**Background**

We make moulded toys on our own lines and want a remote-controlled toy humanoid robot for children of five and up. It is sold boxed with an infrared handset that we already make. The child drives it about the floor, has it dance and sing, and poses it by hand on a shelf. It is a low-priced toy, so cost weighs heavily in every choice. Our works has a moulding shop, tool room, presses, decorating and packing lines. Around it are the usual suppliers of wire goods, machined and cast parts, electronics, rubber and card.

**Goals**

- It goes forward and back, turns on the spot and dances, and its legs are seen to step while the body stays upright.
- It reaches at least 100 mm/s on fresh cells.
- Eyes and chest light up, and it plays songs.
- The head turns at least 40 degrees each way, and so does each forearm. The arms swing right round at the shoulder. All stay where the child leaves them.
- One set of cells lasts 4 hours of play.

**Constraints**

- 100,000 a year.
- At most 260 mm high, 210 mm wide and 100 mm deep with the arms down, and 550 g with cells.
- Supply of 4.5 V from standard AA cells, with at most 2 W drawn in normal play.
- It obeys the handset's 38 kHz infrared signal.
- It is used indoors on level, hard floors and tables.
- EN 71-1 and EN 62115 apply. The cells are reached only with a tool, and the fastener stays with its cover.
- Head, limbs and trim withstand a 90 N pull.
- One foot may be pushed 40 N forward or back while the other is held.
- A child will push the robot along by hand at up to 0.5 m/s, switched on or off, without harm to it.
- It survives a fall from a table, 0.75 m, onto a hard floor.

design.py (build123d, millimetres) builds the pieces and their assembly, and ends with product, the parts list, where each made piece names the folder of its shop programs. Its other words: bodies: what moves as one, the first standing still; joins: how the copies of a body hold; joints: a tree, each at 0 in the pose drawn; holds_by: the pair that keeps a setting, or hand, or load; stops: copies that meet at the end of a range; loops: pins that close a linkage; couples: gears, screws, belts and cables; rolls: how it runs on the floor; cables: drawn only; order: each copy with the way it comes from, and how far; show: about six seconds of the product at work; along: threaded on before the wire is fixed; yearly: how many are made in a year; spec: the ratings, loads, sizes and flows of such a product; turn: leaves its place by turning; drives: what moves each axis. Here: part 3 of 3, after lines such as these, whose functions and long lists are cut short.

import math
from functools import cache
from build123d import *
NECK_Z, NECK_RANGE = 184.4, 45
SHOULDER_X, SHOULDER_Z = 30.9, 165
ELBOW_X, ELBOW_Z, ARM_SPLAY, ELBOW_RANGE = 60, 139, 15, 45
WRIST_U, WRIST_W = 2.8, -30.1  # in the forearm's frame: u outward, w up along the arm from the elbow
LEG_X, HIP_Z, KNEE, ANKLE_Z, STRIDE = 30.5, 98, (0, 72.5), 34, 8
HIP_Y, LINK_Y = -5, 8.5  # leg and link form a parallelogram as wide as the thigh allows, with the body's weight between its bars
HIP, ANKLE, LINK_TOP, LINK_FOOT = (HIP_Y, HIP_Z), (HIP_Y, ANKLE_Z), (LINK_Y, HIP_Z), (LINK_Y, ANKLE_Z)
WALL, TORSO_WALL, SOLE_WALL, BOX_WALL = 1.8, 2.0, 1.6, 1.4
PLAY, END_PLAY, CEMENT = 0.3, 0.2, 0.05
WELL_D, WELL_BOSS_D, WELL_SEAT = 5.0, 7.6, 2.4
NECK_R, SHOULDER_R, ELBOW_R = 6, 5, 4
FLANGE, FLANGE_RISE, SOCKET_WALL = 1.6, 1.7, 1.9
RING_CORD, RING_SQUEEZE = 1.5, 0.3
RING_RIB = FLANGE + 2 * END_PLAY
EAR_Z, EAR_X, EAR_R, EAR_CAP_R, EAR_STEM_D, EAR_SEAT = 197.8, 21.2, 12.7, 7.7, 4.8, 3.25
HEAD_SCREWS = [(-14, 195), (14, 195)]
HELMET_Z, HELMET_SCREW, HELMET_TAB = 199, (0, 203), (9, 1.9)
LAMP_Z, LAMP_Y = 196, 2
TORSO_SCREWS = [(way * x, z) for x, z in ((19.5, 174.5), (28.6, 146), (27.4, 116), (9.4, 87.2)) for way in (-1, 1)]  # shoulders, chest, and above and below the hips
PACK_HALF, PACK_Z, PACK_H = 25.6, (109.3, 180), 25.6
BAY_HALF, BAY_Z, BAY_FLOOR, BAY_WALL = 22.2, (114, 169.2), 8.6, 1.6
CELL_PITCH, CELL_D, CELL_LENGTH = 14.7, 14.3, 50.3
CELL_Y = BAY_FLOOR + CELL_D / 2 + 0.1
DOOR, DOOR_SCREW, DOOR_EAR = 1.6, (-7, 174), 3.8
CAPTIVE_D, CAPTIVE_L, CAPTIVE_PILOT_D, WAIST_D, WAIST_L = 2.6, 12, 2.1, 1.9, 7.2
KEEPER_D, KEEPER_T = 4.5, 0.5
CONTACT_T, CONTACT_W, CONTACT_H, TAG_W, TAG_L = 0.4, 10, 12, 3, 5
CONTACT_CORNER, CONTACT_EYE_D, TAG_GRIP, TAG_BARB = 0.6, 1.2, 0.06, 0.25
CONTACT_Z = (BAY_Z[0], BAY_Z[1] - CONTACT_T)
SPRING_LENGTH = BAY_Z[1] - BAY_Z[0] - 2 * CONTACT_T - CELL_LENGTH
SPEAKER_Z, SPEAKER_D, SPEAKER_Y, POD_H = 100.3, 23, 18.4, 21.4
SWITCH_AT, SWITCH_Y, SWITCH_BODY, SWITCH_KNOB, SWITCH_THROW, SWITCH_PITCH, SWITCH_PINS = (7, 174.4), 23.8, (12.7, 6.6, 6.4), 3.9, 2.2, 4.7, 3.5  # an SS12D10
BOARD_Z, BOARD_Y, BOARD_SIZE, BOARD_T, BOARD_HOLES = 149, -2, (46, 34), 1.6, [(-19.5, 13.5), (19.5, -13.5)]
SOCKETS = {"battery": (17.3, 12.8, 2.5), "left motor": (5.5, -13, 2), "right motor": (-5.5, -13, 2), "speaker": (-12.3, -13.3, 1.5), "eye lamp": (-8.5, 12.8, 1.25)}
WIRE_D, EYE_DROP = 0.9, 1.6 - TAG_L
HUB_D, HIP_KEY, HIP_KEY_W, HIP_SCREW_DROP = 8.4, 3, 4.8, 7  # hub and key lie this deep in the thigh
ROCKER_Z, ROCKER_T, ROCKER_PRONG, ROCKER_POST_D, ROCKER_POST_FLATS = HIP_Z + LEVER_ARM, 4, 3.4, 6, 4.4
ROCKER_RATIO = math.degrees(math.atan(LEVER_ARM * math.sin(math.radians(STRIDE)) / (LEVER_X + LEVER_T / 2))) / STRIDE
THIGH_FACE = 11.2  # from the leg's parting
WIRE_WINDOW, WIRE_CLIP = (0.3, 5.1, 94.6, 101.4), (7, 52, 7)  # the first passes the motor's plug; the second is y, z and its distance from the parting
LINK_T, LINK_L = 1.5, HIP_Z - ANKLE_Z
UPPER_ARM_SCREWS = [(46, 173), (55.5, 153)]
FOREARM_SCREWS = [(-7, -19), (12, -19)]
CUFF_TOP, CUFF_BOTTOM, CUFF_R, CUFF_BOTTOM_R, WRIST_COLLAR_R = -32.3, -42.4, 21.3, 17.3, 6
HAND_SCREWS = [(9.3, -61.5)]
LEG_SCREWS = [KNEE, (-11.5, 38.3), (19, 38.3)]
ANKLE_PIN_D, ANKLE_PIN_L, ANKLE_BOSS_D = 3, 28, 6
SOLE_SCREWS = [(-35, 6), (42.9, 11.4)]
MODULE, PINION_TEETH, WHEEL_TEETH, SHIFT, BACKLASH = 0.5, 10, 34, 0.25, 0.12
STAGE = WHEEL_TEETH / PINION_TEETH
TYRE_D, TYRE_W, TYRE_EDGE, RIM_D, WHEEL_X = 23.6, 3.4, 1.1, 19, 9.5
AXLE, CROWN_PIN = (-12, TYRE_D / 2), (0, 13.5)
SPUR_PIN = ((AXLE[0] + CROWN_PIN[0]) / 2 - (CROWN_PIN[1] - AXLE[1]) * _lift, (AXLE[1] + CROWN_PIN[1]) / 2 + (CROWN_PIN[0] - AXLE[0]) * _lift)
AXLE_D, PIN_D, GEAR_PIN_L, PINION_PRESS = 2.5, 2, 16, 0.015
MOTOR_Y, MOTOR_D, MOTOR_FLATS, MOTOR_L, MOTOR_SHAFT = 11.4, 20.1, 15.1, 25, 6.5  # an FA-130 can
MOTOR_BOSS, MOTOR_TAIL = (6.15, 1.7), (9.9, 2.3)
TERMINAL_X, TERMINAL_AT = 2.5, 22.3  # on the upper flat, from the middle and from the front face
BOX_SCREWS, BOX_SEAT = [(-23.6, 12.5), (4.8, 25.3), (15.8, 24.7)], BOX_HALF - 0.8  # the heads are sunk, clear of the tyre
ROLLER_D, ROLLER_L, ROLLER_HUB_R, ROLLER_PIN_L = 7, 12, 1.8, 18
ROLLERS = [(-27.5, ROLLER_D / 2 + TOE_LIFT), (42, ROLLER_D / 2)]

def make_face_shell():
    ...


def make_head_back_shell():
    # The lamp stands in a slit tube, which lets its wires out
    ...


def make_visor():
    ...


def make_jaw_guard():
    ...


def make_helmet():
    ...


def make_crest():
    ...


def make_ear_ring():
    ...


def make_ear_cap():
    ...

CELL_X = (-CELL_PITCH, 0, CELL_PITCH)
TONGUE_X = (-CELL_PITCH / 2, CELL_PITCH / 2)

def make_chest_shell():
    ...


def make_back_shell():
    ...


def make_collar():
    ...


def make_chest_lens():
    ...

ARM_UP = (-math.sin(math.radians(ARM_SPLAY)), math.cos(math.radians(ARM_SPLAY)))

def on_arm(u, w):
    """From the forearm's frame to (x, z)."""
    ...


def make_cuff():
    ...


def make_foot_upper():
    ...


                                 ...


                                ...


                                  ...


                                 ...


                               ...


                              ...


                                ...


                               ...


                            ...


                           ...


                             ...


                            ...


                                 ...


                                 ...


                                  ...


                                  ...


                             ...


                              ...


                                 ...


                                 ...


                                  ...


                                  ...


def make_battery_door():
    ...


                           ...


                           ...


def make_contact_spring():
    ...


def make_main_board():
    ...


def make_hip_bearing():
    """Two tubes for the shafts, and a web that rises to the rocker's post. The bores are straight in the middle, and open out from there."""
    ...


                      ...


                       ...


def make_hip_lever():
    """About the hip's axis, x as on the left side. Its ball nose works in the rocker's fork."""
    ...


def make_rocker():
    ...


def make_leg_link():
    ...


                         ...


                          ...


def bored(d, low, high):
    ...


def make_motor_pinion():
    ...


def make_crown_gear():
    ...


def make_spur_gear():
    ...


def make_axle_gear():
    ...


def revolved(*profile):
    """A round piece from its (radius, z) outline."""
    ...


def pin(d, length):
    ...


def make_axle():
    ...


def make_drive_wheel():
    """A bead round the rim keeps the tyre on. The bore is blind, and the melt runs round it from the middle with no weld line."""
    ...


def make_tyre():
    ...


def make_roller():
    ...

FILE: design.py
# ---------------------------------------------------------------- bought parts
def make_motor_can():
    """The shaft points along +z from the front face."""
    with BuildPart() as can:
        with BuildSketch():
            Circle(MOTOR_D / 2)
            Rectangle(MOTOR_D, MOTOR_FLATS, mode=Mode.INTERSECT)
        extrude(amount=-MOTOR_L)
        add([bored(MOTOR_BOSS[0], 0, MOTOR_BOSS[1]), bored(MOTOR_TAIL[0], -MOTOR_L - MOTOR_TAIL[1], -MOTOR_L)])
        with Locations(*((x, -MOTOR_FLATS / 2, -TERMINAL_AT) for x in (-TERMINAL_X, TERMINAL_X))):
            Box(1.6, 2.4, 0.4)
        add([bored(PIN_D + 0.06, -MOTOR_L - 1, 3), bored(13.2, -19.5, -3.5)], mode=Mode.SUBTRACT)
    return can.part


def make_motor_rotor():
    return revolved((0, -MOTOR_L - 0.8), (PIN_D / 2, -MOTOR_L - 0.8), (PIN_D / 2, -19.3), (6.2, -19.3), (6.2, -3.7), (PIN_D / 2, -3.7), (PIN_D / 2, MOTOR_SHAFT), (0, MOTOR_SHAFT))


@cache
def make_screw(length):
    """A 2.3 mm pan-head tapping screw."""
    with BuildPart() as screw:
        add(revolved((0, -length), (0.25, -length), (1.15, 1.84 - length), (1.15, 0), (2.2, 0), (2.2, 1.1), (1.45, 1.9), (0, 1.9)))
        with Locations((0, 0, 1.9)):
            Box(2.3, 0.5, 1.8, mode=Mode.SUBTRACT)
            Box(0.5, 2.3, 1.8, mode=Mode.SUBTRACT)
    return screw.part


def make_captive_screw():
    """A pan-head tapping screw whose shank is waisted under the head."""
    r, waist = CAPTIVE_D / 2, WAIST_D / 2
    with BuildPart() as screw:
        add(revolved((0, -CAPTIVE_L), (waist, -CAPTIVE_L), (r, 0.6 - CAPTIVE_L), (r, -WAIST_L), (waist, -WAIST_L), (waist, 0), (2.45, 0), (2.45, 1.25), (1.65, 2.15), (0, 2.15)))
        with Locations((0, 0, 2.15)):
            Box(2.6, 0.6, 2, mode=Mode.SUBTRACT)
            Box(0.6, 2.6, 2, mode=Mode.SUBTRACT)
    return screw.part


def make_keeper_ring():
    with BuildPart() as clip:
        with BuildSketch():
            Circle(KEEPER_D / 2)
            Circle(WAIST_D / 2, mode=Mode.SUBTRACT)
            Rectangle(KEEPER_D, WAIST_D - 0.3, align=(Align.MIN, Align.CENTER), mode=Mode.SUBTRACT)
        extrude(amount=KEEPER_T)
    return clip.part


@cache
def make_friction_ring(r):
    with BuildPart() as ring:
        Torus(r + RING_CORD / 2, RING_CORD / 2)
    return ring.part


def make_cell():
    r, body = CELL_D / 2, CELL_LENGTH - 1.2
    return revolved((0, 0), (r - 0.4, 0), (r, 0.5), (r, body - 0.5), (r - 0.4, body), (2.55, body), (2.55, CELL_LENGTH), (0, CELL_LENGTH))


def make_speaker():
    r = SPEAKER_D / 2
    return revolved((0, -5), (6, -5), (6, -3), (r - 2, -2.2), (r, -2.2), (r, 0), (r - 1.5, 0), (4.5, -1), (0, -0.5))


def make_eye_lamp():
    with BuildPart() as lamp:
        add([bored(5.8, 0, 1), bored(5, 1, 6.1)])
        with Locations((0, 0, 6.1)):
            Sphere(2.5)
        Box(3, 0.5, 4, align=(Align.CENTER, Align.CENTER, Align.MAX))
    return lamp.part


def make_switch_body():
    """Its face is at z = 0; the slider lies in a channel under it."""
    wide, high, deep = SWITCH_BODY
    with BuildPart() as body:
        Box(wide, high, deep, align=(Align.CENTER, Align.CENTER, Align.MAX))
        with Locations((0, 0, -1.5)):
            Box(SWITCH_KNOB + 3 + SWITCH_THROW, SWITCH_KNOB + 1.1, 2.1, mode=Mode.SUBTRACT)
        Box(SWITCH_KNOB + 0.1 + SWITCH_THROW, SWITCH_KNOB + 0.1, 2, mode=Mode.SUBTRACT)
        with Locations(*((x, 0, -deep - SWITCH_PINS / 2) for x in (-SWITCH_PITCH, 0, SWITCH_PITCH))):
            Box(0.8, 1.3, SWITCH_PINS)
    return body.part

def make_switch_slider():
    with BuildPart() as slider:
        with Locations((0, 0, -1.5)):
            Box(SWITCH_KNOB + 3, SWITCH_KNOB + 1, 2)
        with Locations((0, 0, 1.5)):
            Box(SWITCH_KNOB, SWITCH_KNOB, 5)
    return slider.part


# ---------------------------------------------------------------- places (first the left side, then the right)
SIDES, HANDS = (1, -1), ("Left", "Right")
X, Y, Z = [1, 0, 0], [0, 1, 0], [0, 0, 1]
NEG_X, NEG_Y, NEG_Z = [-1, 0, 0], [0, -1, 0], [0, 0, -1]


def facing(origin, z_dir, x_dir=None):
    return Plane(origin=origin, x_dir=x_dir, z_dir=z_dir).location


def arm_place(side):
    return Pos(side * ELBOW_X, 0, ELBOW_Z) * Rot(0, -side * ARM_SPLAY, 0)


def leg_place(side):
    return Pos(side * LEG_X, 0, 0)


def hip_place(side):
    return Pos(0, *HIP) * Rot(0, 0, 90 - 90 * side)


def crosswise(side, spot, x=0.0, turn=0.0, way=1):
    """In a foot, with z along x through the spot (y, z)."""
    return facing((side * LEG_X + x, *spot), (way, 0, 0), (0, math.cos(turn), math.sin(turn)))


def mesh_turn(pinion_at, pinion_turn, wheel_at):
    """How a wheel is turned so that its teeth lie in the pinion's gaps."""
    line = math.atan2(wheel_at[1] - pinion_at[1], wheel_at[0] - pinion_at[0])
    return line + math.pi - (math.pi - PINION_TEETH * (line - pinion_turn)) / WHEEL_TEETH


CROWN_TURN = math.pi / WHEEL_TEETH
SPUR_TURN = mesh_turn(CROWN_PIN, CROWN_TURN, SPUR_PIN)
AXLE_TURN = mesh_turn(SPUR_PIN, SPUR_TURN, AXLE)
RING_AT = RING_RIB + 0.1 + RING_CORD / 2
TAG_Y, SWITCH_PINS_Y = BAY_FLOOR + EYE_DROP, SWITCH_Y - SWITCH_BODY[2] - SWITCH_PINS


def motor_place(side):
    return facing((side * LEG_X, MOTOR_Y, CROWN_PIN[1]), NEG_Y, NEG_X)


def cell_place(x, rise):
    """The middle cell lies head down; each minus end stands on a spring."""
    return facing((x, CELL_Y, (BAY_Z[0] + CONTACT_T + rise) if x else (BAY_Z[1] - CONTACT_T - rise)), (0, 0, 1 if x else -1))


def from_behind(places, side=1, y=WELL_SEAT):
    return [facing((side * x, y, z), Y) for x, z in places]


def from_inside(places, side):
    return [crosswise(side, p, -side * WELL_SEAT, way=-side) for p in places]


if __name__ == "__main__":
    screw, long_screw = make_screw(8), make_screw(12)
    ear_ring, ear_cap, cuff, foot_upper = make_ear_ring(), make_ear_cap(), make_cuff(), make_foot_upper()
    single, double, spring, cell = make_single_contact(), make_double_contact(), make_contact_spring(), make_cell()
    hip_lever, link = make_hip_lever(), make_leg_link()
    can, rotor, axle, wheel, tyre, roller = make_motor_can(), make_motor_rotor(), make_axle(), make_drive_wheel(), make_tyre(), make_roller()
    gear_pin, roller_pin, ankle_pin = pin(PIN_D, GEAR_PIN_L), pin(PIN_D, ROLLER_PIN_L), pin(ANKLE_PIN_D, ANKLE_PIN_L)
    switch = facing((SWITCH_AT[0], SWITCH_Y, SWITCH_AT[1]), Y, X)
    assembly = Compound(children=[
        Pos() * make_back_shell(),  # Back shell-1
        Pos() * make_chest_shell(),  # Chest shell-1
        Pos() * make_collar(),  # Collar-1
        Pos() * make_chest_lens(),  # Chest lens-1
        *[place * screw for place in from_behind(TORSO_SCREWS)],  # Torso screw
        Pos() * make_battery_door(),  # Battery door-1
        from_behind([DOOR_SCREW], y=PACK_H)[0] * make_captive_screw(),  # Door screw-1
        facing((DOOR_SCREW[0], PACK_H - DOOR - KEEPER_T - 0.1, DOOR_SCREW[1]), Y, NEG_Z) * make_keeper_ring(),  # Keeper ring-1
        *[Pos(x, BAY_FLOOR, z) * single for x, z in zip(CELL_X[::2], CONTACT_Z)],  # Single contact
        *[Pos(x, BAY_FLOOR, z) * double for x, z in zip(TONGUE_X[::-1], CONTACT_Z)],  # Double contact
        *[cell_place(x, 0) * spring for x in CELL_X],  # Contact spring
        *[cell_place(x, SPRING_LENGTH) * cell for x in CELL_X],  # Cell
        switch * make_switch_body(),  # Slide switch-1
        switch * Pos(SWITCH_THROW / 2, 0, 0) * make_switch_slider(),  # Switch slider-1
        facing((0, SPEAKER_Y, SPEAKER_Z), Y) * make_speaker(),  # Speaker-1
        facing((0, BOARD_Y, BOARD_Z), NEG_Y, X) * make_main_board(),  # Main board-1
        *[facing((x, BOARD_Y - BOARD_T, BOARD_Z + z), NEG_Y) * screw for x, z in BOARD_HOLES],  # Board screw
        Pos(0, HIP_Y, ROCKER_Z) * make_rocker(),  # Rocker-1
        Pos(0, 0, NECK_Z + RING_AT) * make_friction_ring(NECK_R),  # Neck ring-1
        Pos() * make_head_back_shell(),  # Head back shell-1
        Pos() * make_face_shell(),  # Face shell-1
        Pos() * make_visor(),  # Visor-1
        Pos() * make_jaw_guard(),  # Jaw guard-1
        Pos() * make_helmet(),  # Helmet-1
        Pos() * make_crest(),  # Crest-1
        *[facing((s * EAR_X, 0, EAR_Z), (s, 0, 0), Z) * ear_ring for s in SIDES],  # Ear ring
        *[facing((s * EAR_X, 0, EAR_Z), (s, 0, 0)) * ear_cap for s in SIDES],  # Ear cap
        facing((0, LAMP_Y + 1, LAMP_Z), NEG_Y, X) * make_eye_lamp(),  # Eye lamp-1
        *[place * screw for place in from_behind(HEAD_SCREWS)],  # Head screw
        from_behind([HELMET_SCREW])[0] * long_screw,  # Helmet screw-1
        Pos() * make_left_upper_arm_front(),  # Left upper arm front-1
        Pos() * make_left_upper_arm_back(),  # Left upper arm back-1
        Pos() * make_right_upper_arm_front(),  # Right upper arm front-1
        Pos() * make_right_upper_arm_back(),  # Right upper arm back-1
        *[place * screw for s in SIDES for place in from_behind(UPPER_ARM_SCREWS, s)],  # Upper arm screw
        *[facing((s * (SHOULDER_X - RING_AT), 0, SHOULDER_Z), X) * make_friction_ring(SHOULDER_R) for s in SIDES],  # Shoulder ring
        *[arm_place(s) * Pos(0, 0, -SOCKET_WALL - RING_AT) * make_friction_ring(ELBOW_R) for s in SIDES],  # Elbow ring
        arm_place(1) * make_left_forearm_front(),  # Left forearm front-1
        arm_place(1) * make_left_forearm_back(),  # Left forearm back-1
        arm_place(-1) * make_right_forearm_front(),  # Right forearm front-1
        arm_place(-1) * make_right_forearm_back(),  # Right forearm back-1
        *[arm_place(s) * place * screw for s in SIDES for place in from_behind(FOREARM_SCREWS, s)],  # Forearm screw
        *[arm_place(s) * Pos(s * WRIST_U, 0, CUFF_BOTTOM) * cuff for s in SIDES],  # Cuff
        *[arm_place(s) * Pos(s * WRIST_U, 0, WRIST_W + RING_AT) * make_friction_ring(ELBOW_R) for s in SIDES],  # Wrist ring
        arm_place(1) * make_left_hand_front(),  # Left hand front-1
        arm_place(1) * make_left_hand_back(),  # Left hand back-1
        arm_place(-1) * make_right_hand_front(),  # Right hand front-1
        arm_place(-1) * make_right_hand_back(),  # Right hand back-1
        *[arm_place(s) * place * screw for s in SIDES for place in from_behind(HAND_SCREWS, s)],  # Hand screw
        Pos() * make_hip_bearing(),  # Hip bearing-1
        crosswise(0, HIP) * make_hip_shaft(),  # Hip shaft-1
        crosswise(0, LINK_TOP) * make_link_shaft(),  # Link shaft-1
        *[hip_place(s) * hip_lever for s in SIDES],  # Hip lever
        *[crosswise(s, (HIP_Y, HIP_Z - HIP_SCREW_DROP), s * (HIP_KEY + WALL - THIGH_FACE), way=s) * screw for s in SIDES],  # Hip screw
        leg_place(1) * make_left_leg_outer_shell(),  # Left leg outer shell-1
        leg_place(1) * make_left_leg_inner_shell(),  # Left leg inner shell-1
        leg_place(-1) * make_right_leg_outer_shell(),  # Right leg outer shell-1
        leg_place(-1) * make_right_leg_inner_shell(),  # Right leg inner shell-1
        leg_place(1) * make_left_thigh_cover(),  # Left thigh cover-1
        leg_place(-1) * make_right_thigh_cover(),  # Right thigh cover-1
        *[place * screw for s in SIDES for place in from_inside(LEG_SCREWS, s)],  # Leg screw
        *[crosswise(s, LINK_FOOT, -LINK_T / 2) * link for s in SIDES],  # Leg link
        *[crosswise(s, ANKLE, -ANKLE_PIN_L / 2) * ankle_pin for s in SIDES],  # Ankle pin
        leg_place(1) * make_left_sole_outer_half(),  # Left sole outer half-1
        leg_place(1) * make_left_sole_inner_half(),  # Left sole inner half-1
        leg_place(-1) * make_right_sole_outer_half(),  # Right sole outer half-1
        leg_place(-1) * make_right_sole_inner_half(),  # Right sole inner half-1
        *[place * screw for s in SIDES for place in from_inside(SOLE_SCREWS, s)],  # Sole screw
        *[leg_place(s) * foot_upper for s in SIDES],  # Foot upper
        *[crosswise(s, p) * roller for s in SIDES for p in ROLLERS],  # Roller
        *[crosswise(s, p, -ROLLER_PIN_L / 2) * roller_pin for s in SIDES for p in ROLLERS],  # Roller pin
        *[leg_place(s) * make_gearbox_case() for s in SIDES],  # Gearbox case
        *[leg_place(s) * make_gearbox_cover() for s in SIDES],  # Gearbox cover
        *[crosswise(s, p, -BOX_SEAT, way=-1) * long_screw for s in SIDES for p in BOX_SCREWS],  # Gearbox screw
        *[crosswise(s, p, -GEAR_PIN_L / 2) * gear_pin for s in SIDES for p in (CROWN_PIN, SPUR_PIN, LINK_FOOT)],  # Gearbox pin
        *[motor_place(s) * can for s in SIDES],  # Motor can
        *[motor_place(s) * rotor for s in SIDES],  # Motor rotor
        *[motor_place(s) * Pos(0, 0, MOTOR_BOSS[1] + END_PLAY) * make_motor_pinion() for s in SIDES],  # Motor pinion
        *[crosswise(s, CROWN_PIN, turn=CROWN_TURN) * make_crown_gear() for s in SIDES],  # Crown gear
        *[crosswise(s, SPUR_PIN, turn=SPUR_TURN) * make_spur_gear() for s in SIDES],  # Spur gear
        *[crosswise(s, AXLE, turn=AXLE_TURN) * make_axle_gear() for s in SIDES],  # Axle gear
        *[crosswise(s, AXLE) * axle for s in SIDES],  # Axle
        *[crosswise(s, AXLE, way * WHEEL_X, way=way) * wheel for s in SIDES for way in SIDES],  # Drive wheel
        *[crosswise(s, AXLE, way * WHEEL_X, way=way) * tyre for s in SIDES for way in SIDES],  # Tyre
    ])


# ---------------------------------------------------------------- the product
BLUE, SILVER, FROSTED, WHITE = "#2f6fb4 plastic", "#cfd0d6 paint", "#b4b9c0 plastic", "white plastic"
# A slow winding (8.5 ohm, 6.2 mN m an ampere); the controller pulses its bridge to the rated 3.5 V
MOTOR = f"DC motor 130, 3.5 V (2 to 6 V), 3700 rpm and 0.48 mN m at 0.11 A, stall 2.35 mN m at 0.41 A, knurled shaft {PIN_D} x {MOTOR_SHAFT}, with 100 nF suppression capacitor"
SWITCH = "slide switch SS12D10, 2 A"
SPRUNG_CONTACTS = [("Contact spring-1", "Single contact-1", Z), ("Contact spring-2", "Double contact-2", NEG_Z), ("Contact spring-3", "Double contact-1", Z)]
LIMB_SHELLS = ("upper arm front", "upper arm back", "forearm front", "forearm back", "hand front", "hand back", "leg outer shell", "leg inner shell", "thigh cover")


def made(material, finish, *names):
    return {name: {"folder": name.lower().replace(" ", "_"), "material": material, "finish": finish} for name in names}


def copies(name, count, n=1):
    """The nth set of that many copies."""
    return [f"{name}-{(n - 1) * count + k + 1}" for k in range(count)]


def put(way, travel, *names):
    return {"put": list(names), "from": way, "travel": travel}


def hinge(name, on, moves, at, axis, **more):
    return {"name": name, "type": "hinge", "on": on, "moves": moves, "at": list(at), "axis": list(axis), **more}


def wire(colour, *points):
    return {"d": WIRE_D, "finish": f"{colour} plastic", "through": [[body, list(at), list(way)] for body, at, way in points]}


def at_socket(name, pole, way=NEG_Y):
    """Where a wire ends on its socket's pin; pole is -1 for pin 1 and 1 for pin 2."""
    x, z, pitch = SOCKETS[name]
    return "torso", (x + pole * pitch / 2, BOARD_Y - BOARD_T, BOARD_Z + z), way


def lead(socket, route, apart, end, spread):
    """A red and a black wire side by side, from a socket of the board to two terminals that lie spread to each side of end."""
    moved = lambda point, step: (point[0], tuple(Vector(point[1]) + step), point[2])
    return [wire(colour, at_socket(socket, pole), *(moved(p, Vector(apart) * pole) for p in route), moved(end, Vector(pole * spread, 0, 0))) for pole, colour in ((-1, "red"), (1, "black"))]


def one_side(n, s, hand):
    """Bodies, joins, joints, cables and assembly groups of one arm and one leg; n numbers its copies."""
    side, x, out, inward = hand.lower(), s * LEG_X, [s, 0, 0], [-s, 0, 0]
    own, nth = (lambda name: f"{hand} {name}-1"), (lambda name: f"{name}-{n}")
    arm_up, arm_down = [s * ARM_UP[0], 0, ARM_UP[1]], [-s * ARM_UP[0], 0, -ARM_UP[1]]
    elbow, wrist = ((s * u, 0, w) for u, w in (on_arm(0, -SOCKET_WALL), on_arm(WRIST_U, WRIST_W)))
    wheels, tyres, rollers, roller_pins, pins = (copies(name, count, n) for name, count in (("Drive wheel", 2), ("Tyre", 2), ("Roller", 2), ("Roller pin", 2), ("Gearbox pin", 3)))
    foot, thigh = f"{side} foot", f"{side} leg"
    return {
        "bodies": {
            f"{side} upper arm": [own("upper arm front"), own("upper arm back"), *copies("Upper arm screw", 2, n), nth("Shoulder ring"), nth("Elbow ring")],
            f"{side} forearm": [own("forearm front"), own("forearm back"), *copies("Forearm screw", 2, n)],
            f"{side} hand": [own("hand front"), own("hand back"), nth("Hand screw"), nth("Wrist ring"), nth("Cuff")],
            thigh: [own("leg outer shell"), own("leg inner shell"), own("thigh cover"), *copies("Leg screw", 3, n), nth("Hip lever"), nth("Hip screw"), nth("Ankle pin")],
            f"{side} link": [nth("Leg link")],
            foot: [own("sole outer half"), own("sole inner half"), *copies("Sole screw", 2, n), nth("Foot upper"), nth("Gearbox case"), nth("Gearbox cover"), *copies("Gearbox screw", 3, n),
                   *pins, *roller_pins, nth("Motor can")],
            f"{side} wheels": [nth("Axle"), nth("Axle gear"), *wheels, *tyres],
            f"{side} spur gear": [nth("Spur gear")], f"{side} crown gear": [nth("Crown gear")], f"{side} rotor": [nth("Motor rotor"), nth("Motor pinion")],
            f"{side} toe roller": rollers[:1], f"{side} heel roller": rollers[1:]},
        "joins": [[nth("Motor pinion"), nth("Motor rotor"), "press"], [nth("Axle gear"), nth("Axle"), "press"], *([w, nth("Axle"), "press"] for w in wheels),
                  *([t, w, "press"] for t, w in zip(tyres, wheels)), *([p, nth("Gearbox case"), "press"] for p in pins), [nth("Ankle pin"), own("leg inner shell"), "press"],
                  [own("thigh cover"), own("leg outer shell"), "glue"], [nth("Ear cap"), "Face shell-1", "glue"]],
        "joints": [
            hinge(f"{side} shoulder", "torso", f"{side} upper arm", (s * SHOULDER_X, 0, SHOULDER_Z), NEG_X, holds_by=[nth("Shoulder ring"), "Back shell-1"]),
            hinge(f"{side} elbow", f"{side} upper arm", f"{side} forearm", elbow, arm_up, range=[-ELBOW_RANGE, ELBOW_RANGE], holds_by=[nth("Elbow ring"), own("forearm back")]),
            hinge(f"{side} wrist", f"{side} forearm", f"{side} hand", wrist, arm_up, holds_by=[nth("Wrist ring"), own("forearm back")]),
            # The hips have no drive of their own: the feet, run in turn, swing them
            hinge(f"{side} hip", "torso", thigh, (s * (LEG_X - THIGH_FACE), *HIP), X, range=[-STRIDE, STRIDE], holds_by="load"),
            hinge(f"{side} ankle", thigh, foot, (x, *ANKLE), X),
            hinge(f"{side} link", "torso", f"{side} link", (x, *LINK_TOP), X),
            hinge(f"{side} wheel", foot, f"{side} wheels", (x, *AXLE), X),
            hinge(f"{side} spur gear", foot, f"{side} spur gear", (x, *SPUR_PIN), X),
            hinge(f"{side} crown gear", foot, f"{side} crown gear", (x, *CROWN_PIN), X),
            hinge(f"{side} rotor", foot, f"{side} rotor", (x, MOTOR_Y, CROWN_PIN[1]), Y),
            *(hinge(f"{side} {end} roller", foot, f"{side} {end} roller", (x, *p), X) for end, p in zip(("toe", "heel"), ROLLERS))],
        "stops": [*({"joint": f"{side} elbow", "at": way * ELBOW_RANGE, "between": [own("upper arm front"), own("forearm back")]} for way in SIDES),
                  *({"joint": f"{side} hip", "at": way * STRIDE, "between": [own("leg inner shell"), "Link shaft-1"]} for way in SIDES if s > 0)],  # the right hip has the same stops, and follows the left
        "loops": [{"between": [f"{side} link", foot], "at": [x, *LINK_FOOT], "axis": X}],
        "couples": [{"follows": f"{side} spur gear", "drive": f"{side} wheel", "ratio": -STAGE, "between": [nth("Spur gear"), nth("Axle gear")]},
                    {"follows": f"{side} crown gear", "drive": f"{side} spur gear", "ratio": -STAGE, "between": [nth("Crown gear"), nth("Spur gear")]},
                    {"follows": f"{side} rotor", "drive": f"{side} crown gear", "ratio": STAGE, "between": [nth("Motor pinion"), nth("Crown gear")]}],
        # 39.3 to 1 at some 62%; the peak is what the bridge's limit of 0.32 A gives, and the tyres slip well before it
        "drives": [{"joint": f"{side} wheel", "by": [nth("Motor can"), nth("Motor rotor")], "rated": 0.012, "peak": 0.044, "speed": 560}],
        "wheels": [[f"{side} wheel", *tyres], [f"{side} heel roller", rollers[1]]],
        "groups": [
            {"group": f"{side} motor", "steps": [{"put": [nth("Motor can"), nth("Motor rotor")]}, put(NEG_Y, 10, nth("Motor pinion"))]},
            {"group": f"{side} axle", "steps": [{"put": [nth("Axle")]}, put(X, 20, nth("Axle gear"))]},
            *({"group": w, "steps": [{"put": [w]}, put([way, 0, 0], 10, t)]} for w, t, way in zip(wheels, tyres, SIDES)),
            {"group": f"{side} gearbox", "steps": [
                {"put": [nth("Gearbox case")]}, put(X, 20, *pins), put(X, 20, nth("Crown gear")), put(X, 30, f"@{side} motor"), put(X, 20, nth("Spur gear")), put(X, 30, f"@{side} axle"),
                put(X, 20, nth("Leg link")), put(X, 25, nth("Gearbox cover")), put(NEG_X, 20, *copies("Gearbox screw", 3, n)), put(X, 12, f"@{wheels[0]}"), put(NEG_X, 12, f"@{wheels[1]}"),
                put(Z, 100, nth("Foot upper"))]},
            {"group": foot, "steps": [
                {"put": [own("sole outer half")]}, put(inward, 20, *roller_pins), put(inward, 20, *rollers), put(inward, 45, f"@{side} gearbox"), put(inward, 30, own("sole inner half")),
                put(inward, 30, *copies("Sole screw", 2, n))]},
            {"group": thigh, "steps": [
                {"put": [own("leg inner shell")]}, put(inward, 10, nth("Hip lever")), put(out, 20, nth("Hip screw")), put(out, 25, nth("Ankle pin")),
                put(out, 50, f"@{foot}"), put(out, 35, own("leg outer shell")), put(inward, 30, *copies("Leg screw", 3, n))]},
            {"group": f"{side} hand", "steps": [{"put": [own("hand front")]}, put(Y, 20, own("hand back")), put(Y, 20, nth("Hand screw")), put(arm_up, 22, nth("Cuff")), put(arm_up, 6, nth("Wrist ring"))]},
            {"group": f"{side} upper arm", "steps": [
                {"put": [own("upper arm front")]}, put(Y, 25, own("upper arm back")), put(Y, 25, *copies("Upper arm screw", 2, n)), put(inward, 6, nth("Shoulder ring")), put(arm_down, 6, nth("Elbow ring"))]},
            {"group": f"{side} arm", "steps": [
                {"put": [own("forearm front")]}, put(Y, 40, f"@{side} upper arm"), put(Y, 45, f"@{side} hand"), put(Y, 45, own("forearm back")), put(Y, 25, *copies("Forearm screw", 2, n))]}],
        "cables": lead(f"{side} motor", [
            ("torso", (s * 9, -12.5, 131), (s, 0.2, -0.5)), ("torso", (s * 19.5, -3, 125), (s * 0.2, 0.5, -1)), ("torso", (s * 18, 1.5, 115), (-s * 0.4, 0.2, -1)), ("torso", (s * 11.5, 2.7, 104), NEG_Z),
            ("torso", (s * 16, 2.7, HIP_Z), out), (thigh, (s * 21.5, 2.7, HIP_Z), out), (thigh, (s * 26, 3.5, 91), (0, 0.1, -1)), (thigh, (s * 26.5, 6, KNEE[1]), NEG_Z),
            (thigh, (s * (LEG_X - WIRE_CLIP[2] - 1.8), *WIRE_CLIP[:2]), NEG_Z),
            (thigh, (s * 20.5, 10.5, 40), (0, 0.2, -1)), (thigh, (s * 22, 17, 31), (s * 0.4, 1, -0.5)), (foot, (s * 25, 21.3, 26.6), (s * 0.4, 0.6, -1)), (foot, (s * 28, 26.5, 23.6), (s * 0.4, 1, 0))],
            (0.4, 0.4, s * 0.3), (foot, (x, MOTOR_Y + TERMINAL_AT - 0.3, CROWN_PIN[1] + MOTOR_FLATS / 2 + 0.8), (0, 1, -0.4)), TERMINAL_X)}


LIMBS = [one_side(n + 1, s, hand) for n, (s, hand) in enumerate(zip(SIDES, HANDS))]


def of_limbs(key):
    return [item for limb_side in LIMBS for item in limb_side[key]]


product = {
    "name": "Remote-controlled toy humanoid robot",
    "yearly": 100000,
    "pieces": {
        **made("ABS", BLUE, "Back shell", "Chest shell", "Battery door", "Head back shell", "Face shell", "Helmet", "Ear cap", "Foot upper", *(f"{hand} {shell}" for hand in HANDS for shell in LIMB_SHELLS)),
        **made("ABS", SILVER, "Collar", "Jaw guard", "Crest", "Ear ring", "Cuff", *(f"{hand} sole {part} half" for hand in HANDS for part in ("outer", "inner"))),
        **made("PC", FROSTED, "Visor", "Chest lens"),
        **made("ABS", "black plastic", "Hip bearing"),
        **made("acetal (POM)", "black plastic", "Gearbox case", "Gearbox cover"),
        **made("acetal (POM)", BLUE, "Hip lever"),
        **made("acetal (POM)", WHITE, "Rocker", "Motor pinion", "Spur gear", "Drive wheel", "Roller"),
        **made("PA6", WHITE, "Crown gear", "Axle gear"),
        **made("TPE", "black rubber", "Tyre"),
        **made("cold-heading steel C10C", "nickel", "Axle"),
        **made("steel C45", "nickel", "Hip shaft", "Link shaft"),
        **made("steel DC01", "zinc steel", "Leg link"),
        **made("brass C260", "nickel", "Single contact", "Double contact"),
        **made("spring steel", "nickel", "Contact spring"),
        **made("FR4", "green", "Main board"),
        **{f"{name} screw": {"bought": "TAPPING 2.3x8"} for name in ("Torso", "Board", "Head", "Upper arm", "Forearm", "Hand", "Hip", "Leg", "Sole")},
        **{f"{name} screw": {"bought": "TAPPING 2.3x12"} for name in ("Gearbox", "Helmet")},
        "Door screw": {"bought": f"captive tapping screw {CAPTIVE_D} x {CAPTIVE_L}, pan head, shank waisted to {WAIST_D}", "material": "steel", "finish": "zinc steel",
                       "threads": [{"male": True, "d": CAPTIVE_D, "pitch": -1, "from": [0, 0, -WAIST_L], "to": [0, 0, -CAPTIVE_L]}]},
        "Gearbox pin": {"bought": f"ISO2338 {PIN_D}x{GEAR_PIN_L}"},
        "Roller pin": {"bought": f"ISO2338 {PIN_D}x{ROLLER_PIN_L}"},
        "Ankle pin": {"bought": f"ISO2338 {ANKLE_PIN_D}x{ANKLE_PIN_L}"},
        **{f"{name} ring": {"bought": f"ORING {2 * r}x{RING_CORD}"} for name, r in (("Neck", NECK_R), ("Shoulder", SHOULDER_R), ("Elbow", ELBOW_R), ("Wrist", ELBOW_R))},
        "Keeper ring": {"bought": f"DIN6799 {WAIST_D}"},
        "Cell": {"bought": "CELL AA", "grams": 23},
        "Eye lamp": {"bought": "LED 5", "finish": "yellow plastic"},
        "Motor can": {"bought": MOTOR, "material": "steel", "finish": "zinc steel", "grams": 12},
        "Motor rotor": {"bought": MOTOR, "material": "steel", "finish": "steel", "grams": 5},
        "Speaker": {"bought": f"speaker {SPEAKER_D} mm, 32 ohm, 0.5 W", "material": "steel", "finish": "black plastic", "grams": 4},
        "Slide switch": {"bought": SWITCH, "material": "steel", "finish": "zinc steel", "grams": 1.3},
        "Switch slider": {"bought": SWITCH, "material": "PA6", "finish": "black plastic", "grams": 0.15},
    },
    "bodies": {
        "torso": ["Back shell-1"],
        "head": ["Head back shell-1", "Face shell-1", "Visor-1", "Jaw guard-1", "Helmet-1", "Crest-1", *copies("Ear ring", 2), *copies("Ear cap", 2), "Eye lamp-1", *copies("Head screw", 2), "Helmet screw-1"],
        "rocker": ["Rocker-1"],
        "slider": ["Switch slider-1"],
        **LIMBS[0]["bodies"], **LIMBS[1]["bodies"]},
    "joins": [
        ["Collar-1", "Chest shell-1", "glue"], ["Chest lens-1", "Chest shell-1", "glue"], ["Speaker-1", "Back shell-1", "glue"], ["Slide switch-1", "Back shell-1", "glue"],
        ["Visor-1", "Face shell-1", "glue"], ["Jaw guard-1", "Face shell-1", "glue"], ["Crest-1", "Helmet-1", "glue"], ["Eye lamp-1", "Head back shell-1", "glue"],
        ["Hip shaft-1", "Hip bearing-1", "press"], ["Link shaft-1", "Hip bearing-1", "press"],
        *([plate, "Back shell-1", "press"] for plate in (*copies("Single contact", 2), *copies("Double contact", 2))),
        *([coil, plate, "solder"] for coil, plate, _ in SPRUNG_CONTACTS),
        *of_limbs("joins")],
    "joints": [
        hinge("neck", "torso", "head", (0, 0, NECK_Z), Z, range=[-NECK_RANGE, NECK_RANGE], holds_by=["Neck ring-1", "Head back shell-1"]),
        hinge("rocker", "torso", "rocker", (0, HIP_Y, ROCKER_Z), Z),
        {"name": "switch", "type": "slide", "on": "torso", "moves": "slider", "at": [SWITCH_AT[0], SWITCH_Y, SWITCH_AT[1]], "axis": X, "range": [-SWITCH_THROW, 0], "holds_by": ["Switch slider-1", "Slide switch-1"]},
        *of_limbs("joints")],
    "stops": [*({"joint": "neck", "at": way * NECK_RANGE, "between": ["Chest shell-1", "Face shell-1"]} for way in SIDES),
              *({"joint": "switch", "at": end, "between": ["Switch slider-1", "Slide switch-1"]} for end in (-SWITCH_THROW, 0)), *of_limbs("stops")],
    "loops": of_limbs("loops"),
    # Each lever's nose lies in a fork of the rocker, like one tooth of a bevel pair; the ratio is taken as constant
    "couples": [{"follows": "rocker", "drive": "left hip", "ratio": -ROCKER_RATIO, "between": ["Rocker-1", "Hip lever-1"]},
                {"follows": "right hip", "drive": "rocker", "ratio": 1 / ROCKER_RATIO, "between": ["Hip lever-2", "Rocker-1"]}, *of_limbs("couples")],
    "drives": of_limbs("drives"),
    "rolls": {"along": NEG_Y, "wheels": of_limbs("wheels")},
    # Supply: 4.5 V from three AA cells, through the 2 A slide switch and a resettable 1 A fuse (J1): 0.3 A at work, 0.8 A at most.
    # Motor rail: from the supply through a diode and clamped by a TVS, so that the motors of a robot that is pushed along can't feed the chips.
    # Left and right motor: the two bridges of the DRV8847 (J2, J3), each limited to 0.32 A by its shunt; the controller reads the shunts and stops a motor that has stalled for a second.
    # Their leads come with plugs, and pass through the window in the thigh and the open notch in the pelvis.
    # Speaker: the voice chip and its amplifier (J4). Eye lamp: a controller output (J5), by two wires through the neck. Chest lamp and infrared receiver are on the board.
    # The commands come from an infrared handset, which is a unit of its own and is left out
    # Hot melt holds each lead beside its solder tag; plugs and hot melt are not drawn
    "cables": [
        wire("red", ("torso", (CELL_PITCH - CONTACT_EYE_D / 2, TAG_Y, BAY_Z[1]), (-0.4, 0, 1)), ("torso", (SWITCH_AT[0] + SWITCH_PITCH, 10, SWITCH_AT[1]), Y), ("torso", (SWITCH_AT[0] + SWITCH_PITCH, SWITCH_PINS_Y, SWITCH_AT[1]), Y)),
        wire("red", ("torso", (SWITCH_AT[0], SWITCH_PINS_Y, SWITCH_AT[1]), NEG_Y), ("torso", (9.5, -2, 171.5), (0.3, -1, -0.2)), ("torso", (14.5, -13.5, 165.3), NEG_Z), at_socket("battery", -1, Y)),
        wire("black", ("torso", (CONTACT_EYE_D / 2 - CELL_PITCH, TAG_Y, BAY_Z[0] + CONTACT_T), Z), ("torso", (-9, 4.5, 131), (0.5, 0, 1)), ("torso", (15, 2.5, 163), (0.5, 0, 1)), ("torso", (18, -4, 168.8), NEG_Y),
             ("torso", (18.5, -13, 165), NEG_Z), at_socket("battery", 1, Y)),
        *lead("speaker", [("torso", (-14.5, -10.5, 132), (-1, 0.3, -0.6)), ("torso", (-22, 1, 123), (0, 0.5, -1)), ("torso", (-18.5, 4.8, 111.5), (0.8, 0.2, -1)), ("torso", (-8, 10, 108.5), (1, 0.5, 0))],
              (0.4, 0.4, 0.3), ("torso", (0, SPEAKER_Y - 2.7, SPEAKER_Z + 7.5), Y), 2.5),
        *lead("eye lamp", [("torso", (-6, -12.5, 166.5), Z), ("torso", (-2, -5.5, 173.5), (0.3, 1, 0.6)), ("torso", (0, -1, 180), Z), ("head", (0, -0.5, 187), Z), ("head", (0, 3, 190.7), (0, 1, 0.4))],
              (0.5, 0, 0), ("head", (0, LAMP_Y + 4.3, LAMP_Z - 0.3), Z), 0.7),
        *of_limbs("cables")],
    "order": [
        *of_limbs("groups"),
        # The legs are closed first, while a driver still reaches their inner sides, and then pushed onto the shafts
        {"group": "hips", "steps": [{"put": ["Hip bearing-1"]}, put(X, 50, "Hip shaft-1"), put(X, 55, "Link shaft-1"), put(X, 30, "@left leg"), put(NEG_X, 30, "@right leg"), put(Z, 10, "Rocker-1"),
                                    put(X, 12, "Left thigh cover-1"), put(NEG_X, 12, "Right thigh cover-1")]},
        {"group": "chest", "steps": [{"put": ["Chest shell-1"]}, put(NEG_Y, 10, "Chest lens-1"), put(NEG_Y, 30, "Collar-1")]},
        {"group": "face", "steps": [{"put": ["Face shell-1"]}, put(NEG_Y, 15, "Visor-1"), put(NEG_Y, 15, "Jaw guard-1")]},
        {"group": "door", "steps": [{"put": ["Battery door-1"]}, put(Y, 14, "Door screw-1"), put(Z, 6, "Keeper ring-1")]},
        {"group": "helmet", "steps": [{"put": ["Helmet-1"]}, put(Z, 30, "Crest-1")]},
        *({"group": plate, "steps": [{"put": [plate]}, put(way, 8, coil)]} for coil, plate, way in SPRUNG_CONTACTS),
        {"put": ["Back shell-1"]},
        *(put(Y, 25, f"@{plate}") for _, plate, _ in SPRUNG_CONTACTS), put(Y, 25, "Single contact-2"),
        put(NEG_Y, 35, "Slide switch-1", "Switch slider-1"), put(NEG_Y, 25, "Speaker-1"), put(NEG_Y, 10, "Main board-1"), put(NEG_Y, 15, *copies("Board screw", 2)),
        put(NEG_Y, 55, "@hips"), *(put(NEG_Y, 55, f"@{hand.lower()} arm") for hand in HANDS),
        # The eye lamp's lead is plugged in and laid in the neck before the chest closes; the neck ring passes over the loose lamp, which is then cemented into the head
        put(NEG_Y, 45, "@chest"), put(Y, 30, *copies("Torso screw", len(TORSO_SCREWS))), put(Z, 6, "Neck ring-1"),
        put(Y, 35, "Head back shell-1"), put(NEG_Y, 15, "Eye lamp-1"), put(NEG_Y, 35, "@face"), put(Y, 25, *copies("Head screw", 2)),
        put(X, 10, "Ear ring-1"), put(NEG_X, 10, "Ear ring-2"), put(X, 12, "Ear cap-1"), put(NEG_X, 12, "Ear cap-2"), put(Z, 25, "@helmet"), put(Y, 30, "Helmet screw-1"),
        put(Y, 20, *copies("Cell", 3)),
        {**put(Y, 20, "@door"), "turn": {"at": [0, PACK_H - DOOR, BAY_Z[0] - 0.4], "axis": X, "angle": -20}, "path": [[0, 1.2, 3], [0, 20, 0]]}],
    "show": [
        {"light": True, "seconds": 0.4},
        {"move": {"left hip": STRIDE, "left shoulder": 40, "right shoulder": -25, "roll": 30}, "seconds": 0.8},
        {"move": {"left hip": -STRIDE, "left shoulder": -25, "right shoulder": 40, "roll": 80}, "seconds": 1},
        {"move": {"left hip": STRIDE, "left shoulder": 90, "right shoulder": 90, "neck": NECK_RANGE, "roll": 130}, "seconds": 1.2},
        {"move": {"left hip": -STRIDE, "neck": -NECK_RANGE, "left elbow": ELBOW_RANGE, "right elbow": -ELBOW_RANGE, "left wrist": 90, "right wrist": -90, "roll": 80}, "seconds": 1.3},
        {"move": {"left hip": 0, "neck": 0, "left shoulder": 0, "right shoulder": 0, "left elbow": 0, "right elbow": 0, "left wrist": 0, "right wrist": 0, "roll": 0}, "seconds": 1.3}],
    "spec": {"size": [185, 90, 230], "grams": 445, "volts": 4.5, "watts": 2, "use": "toy"},
}
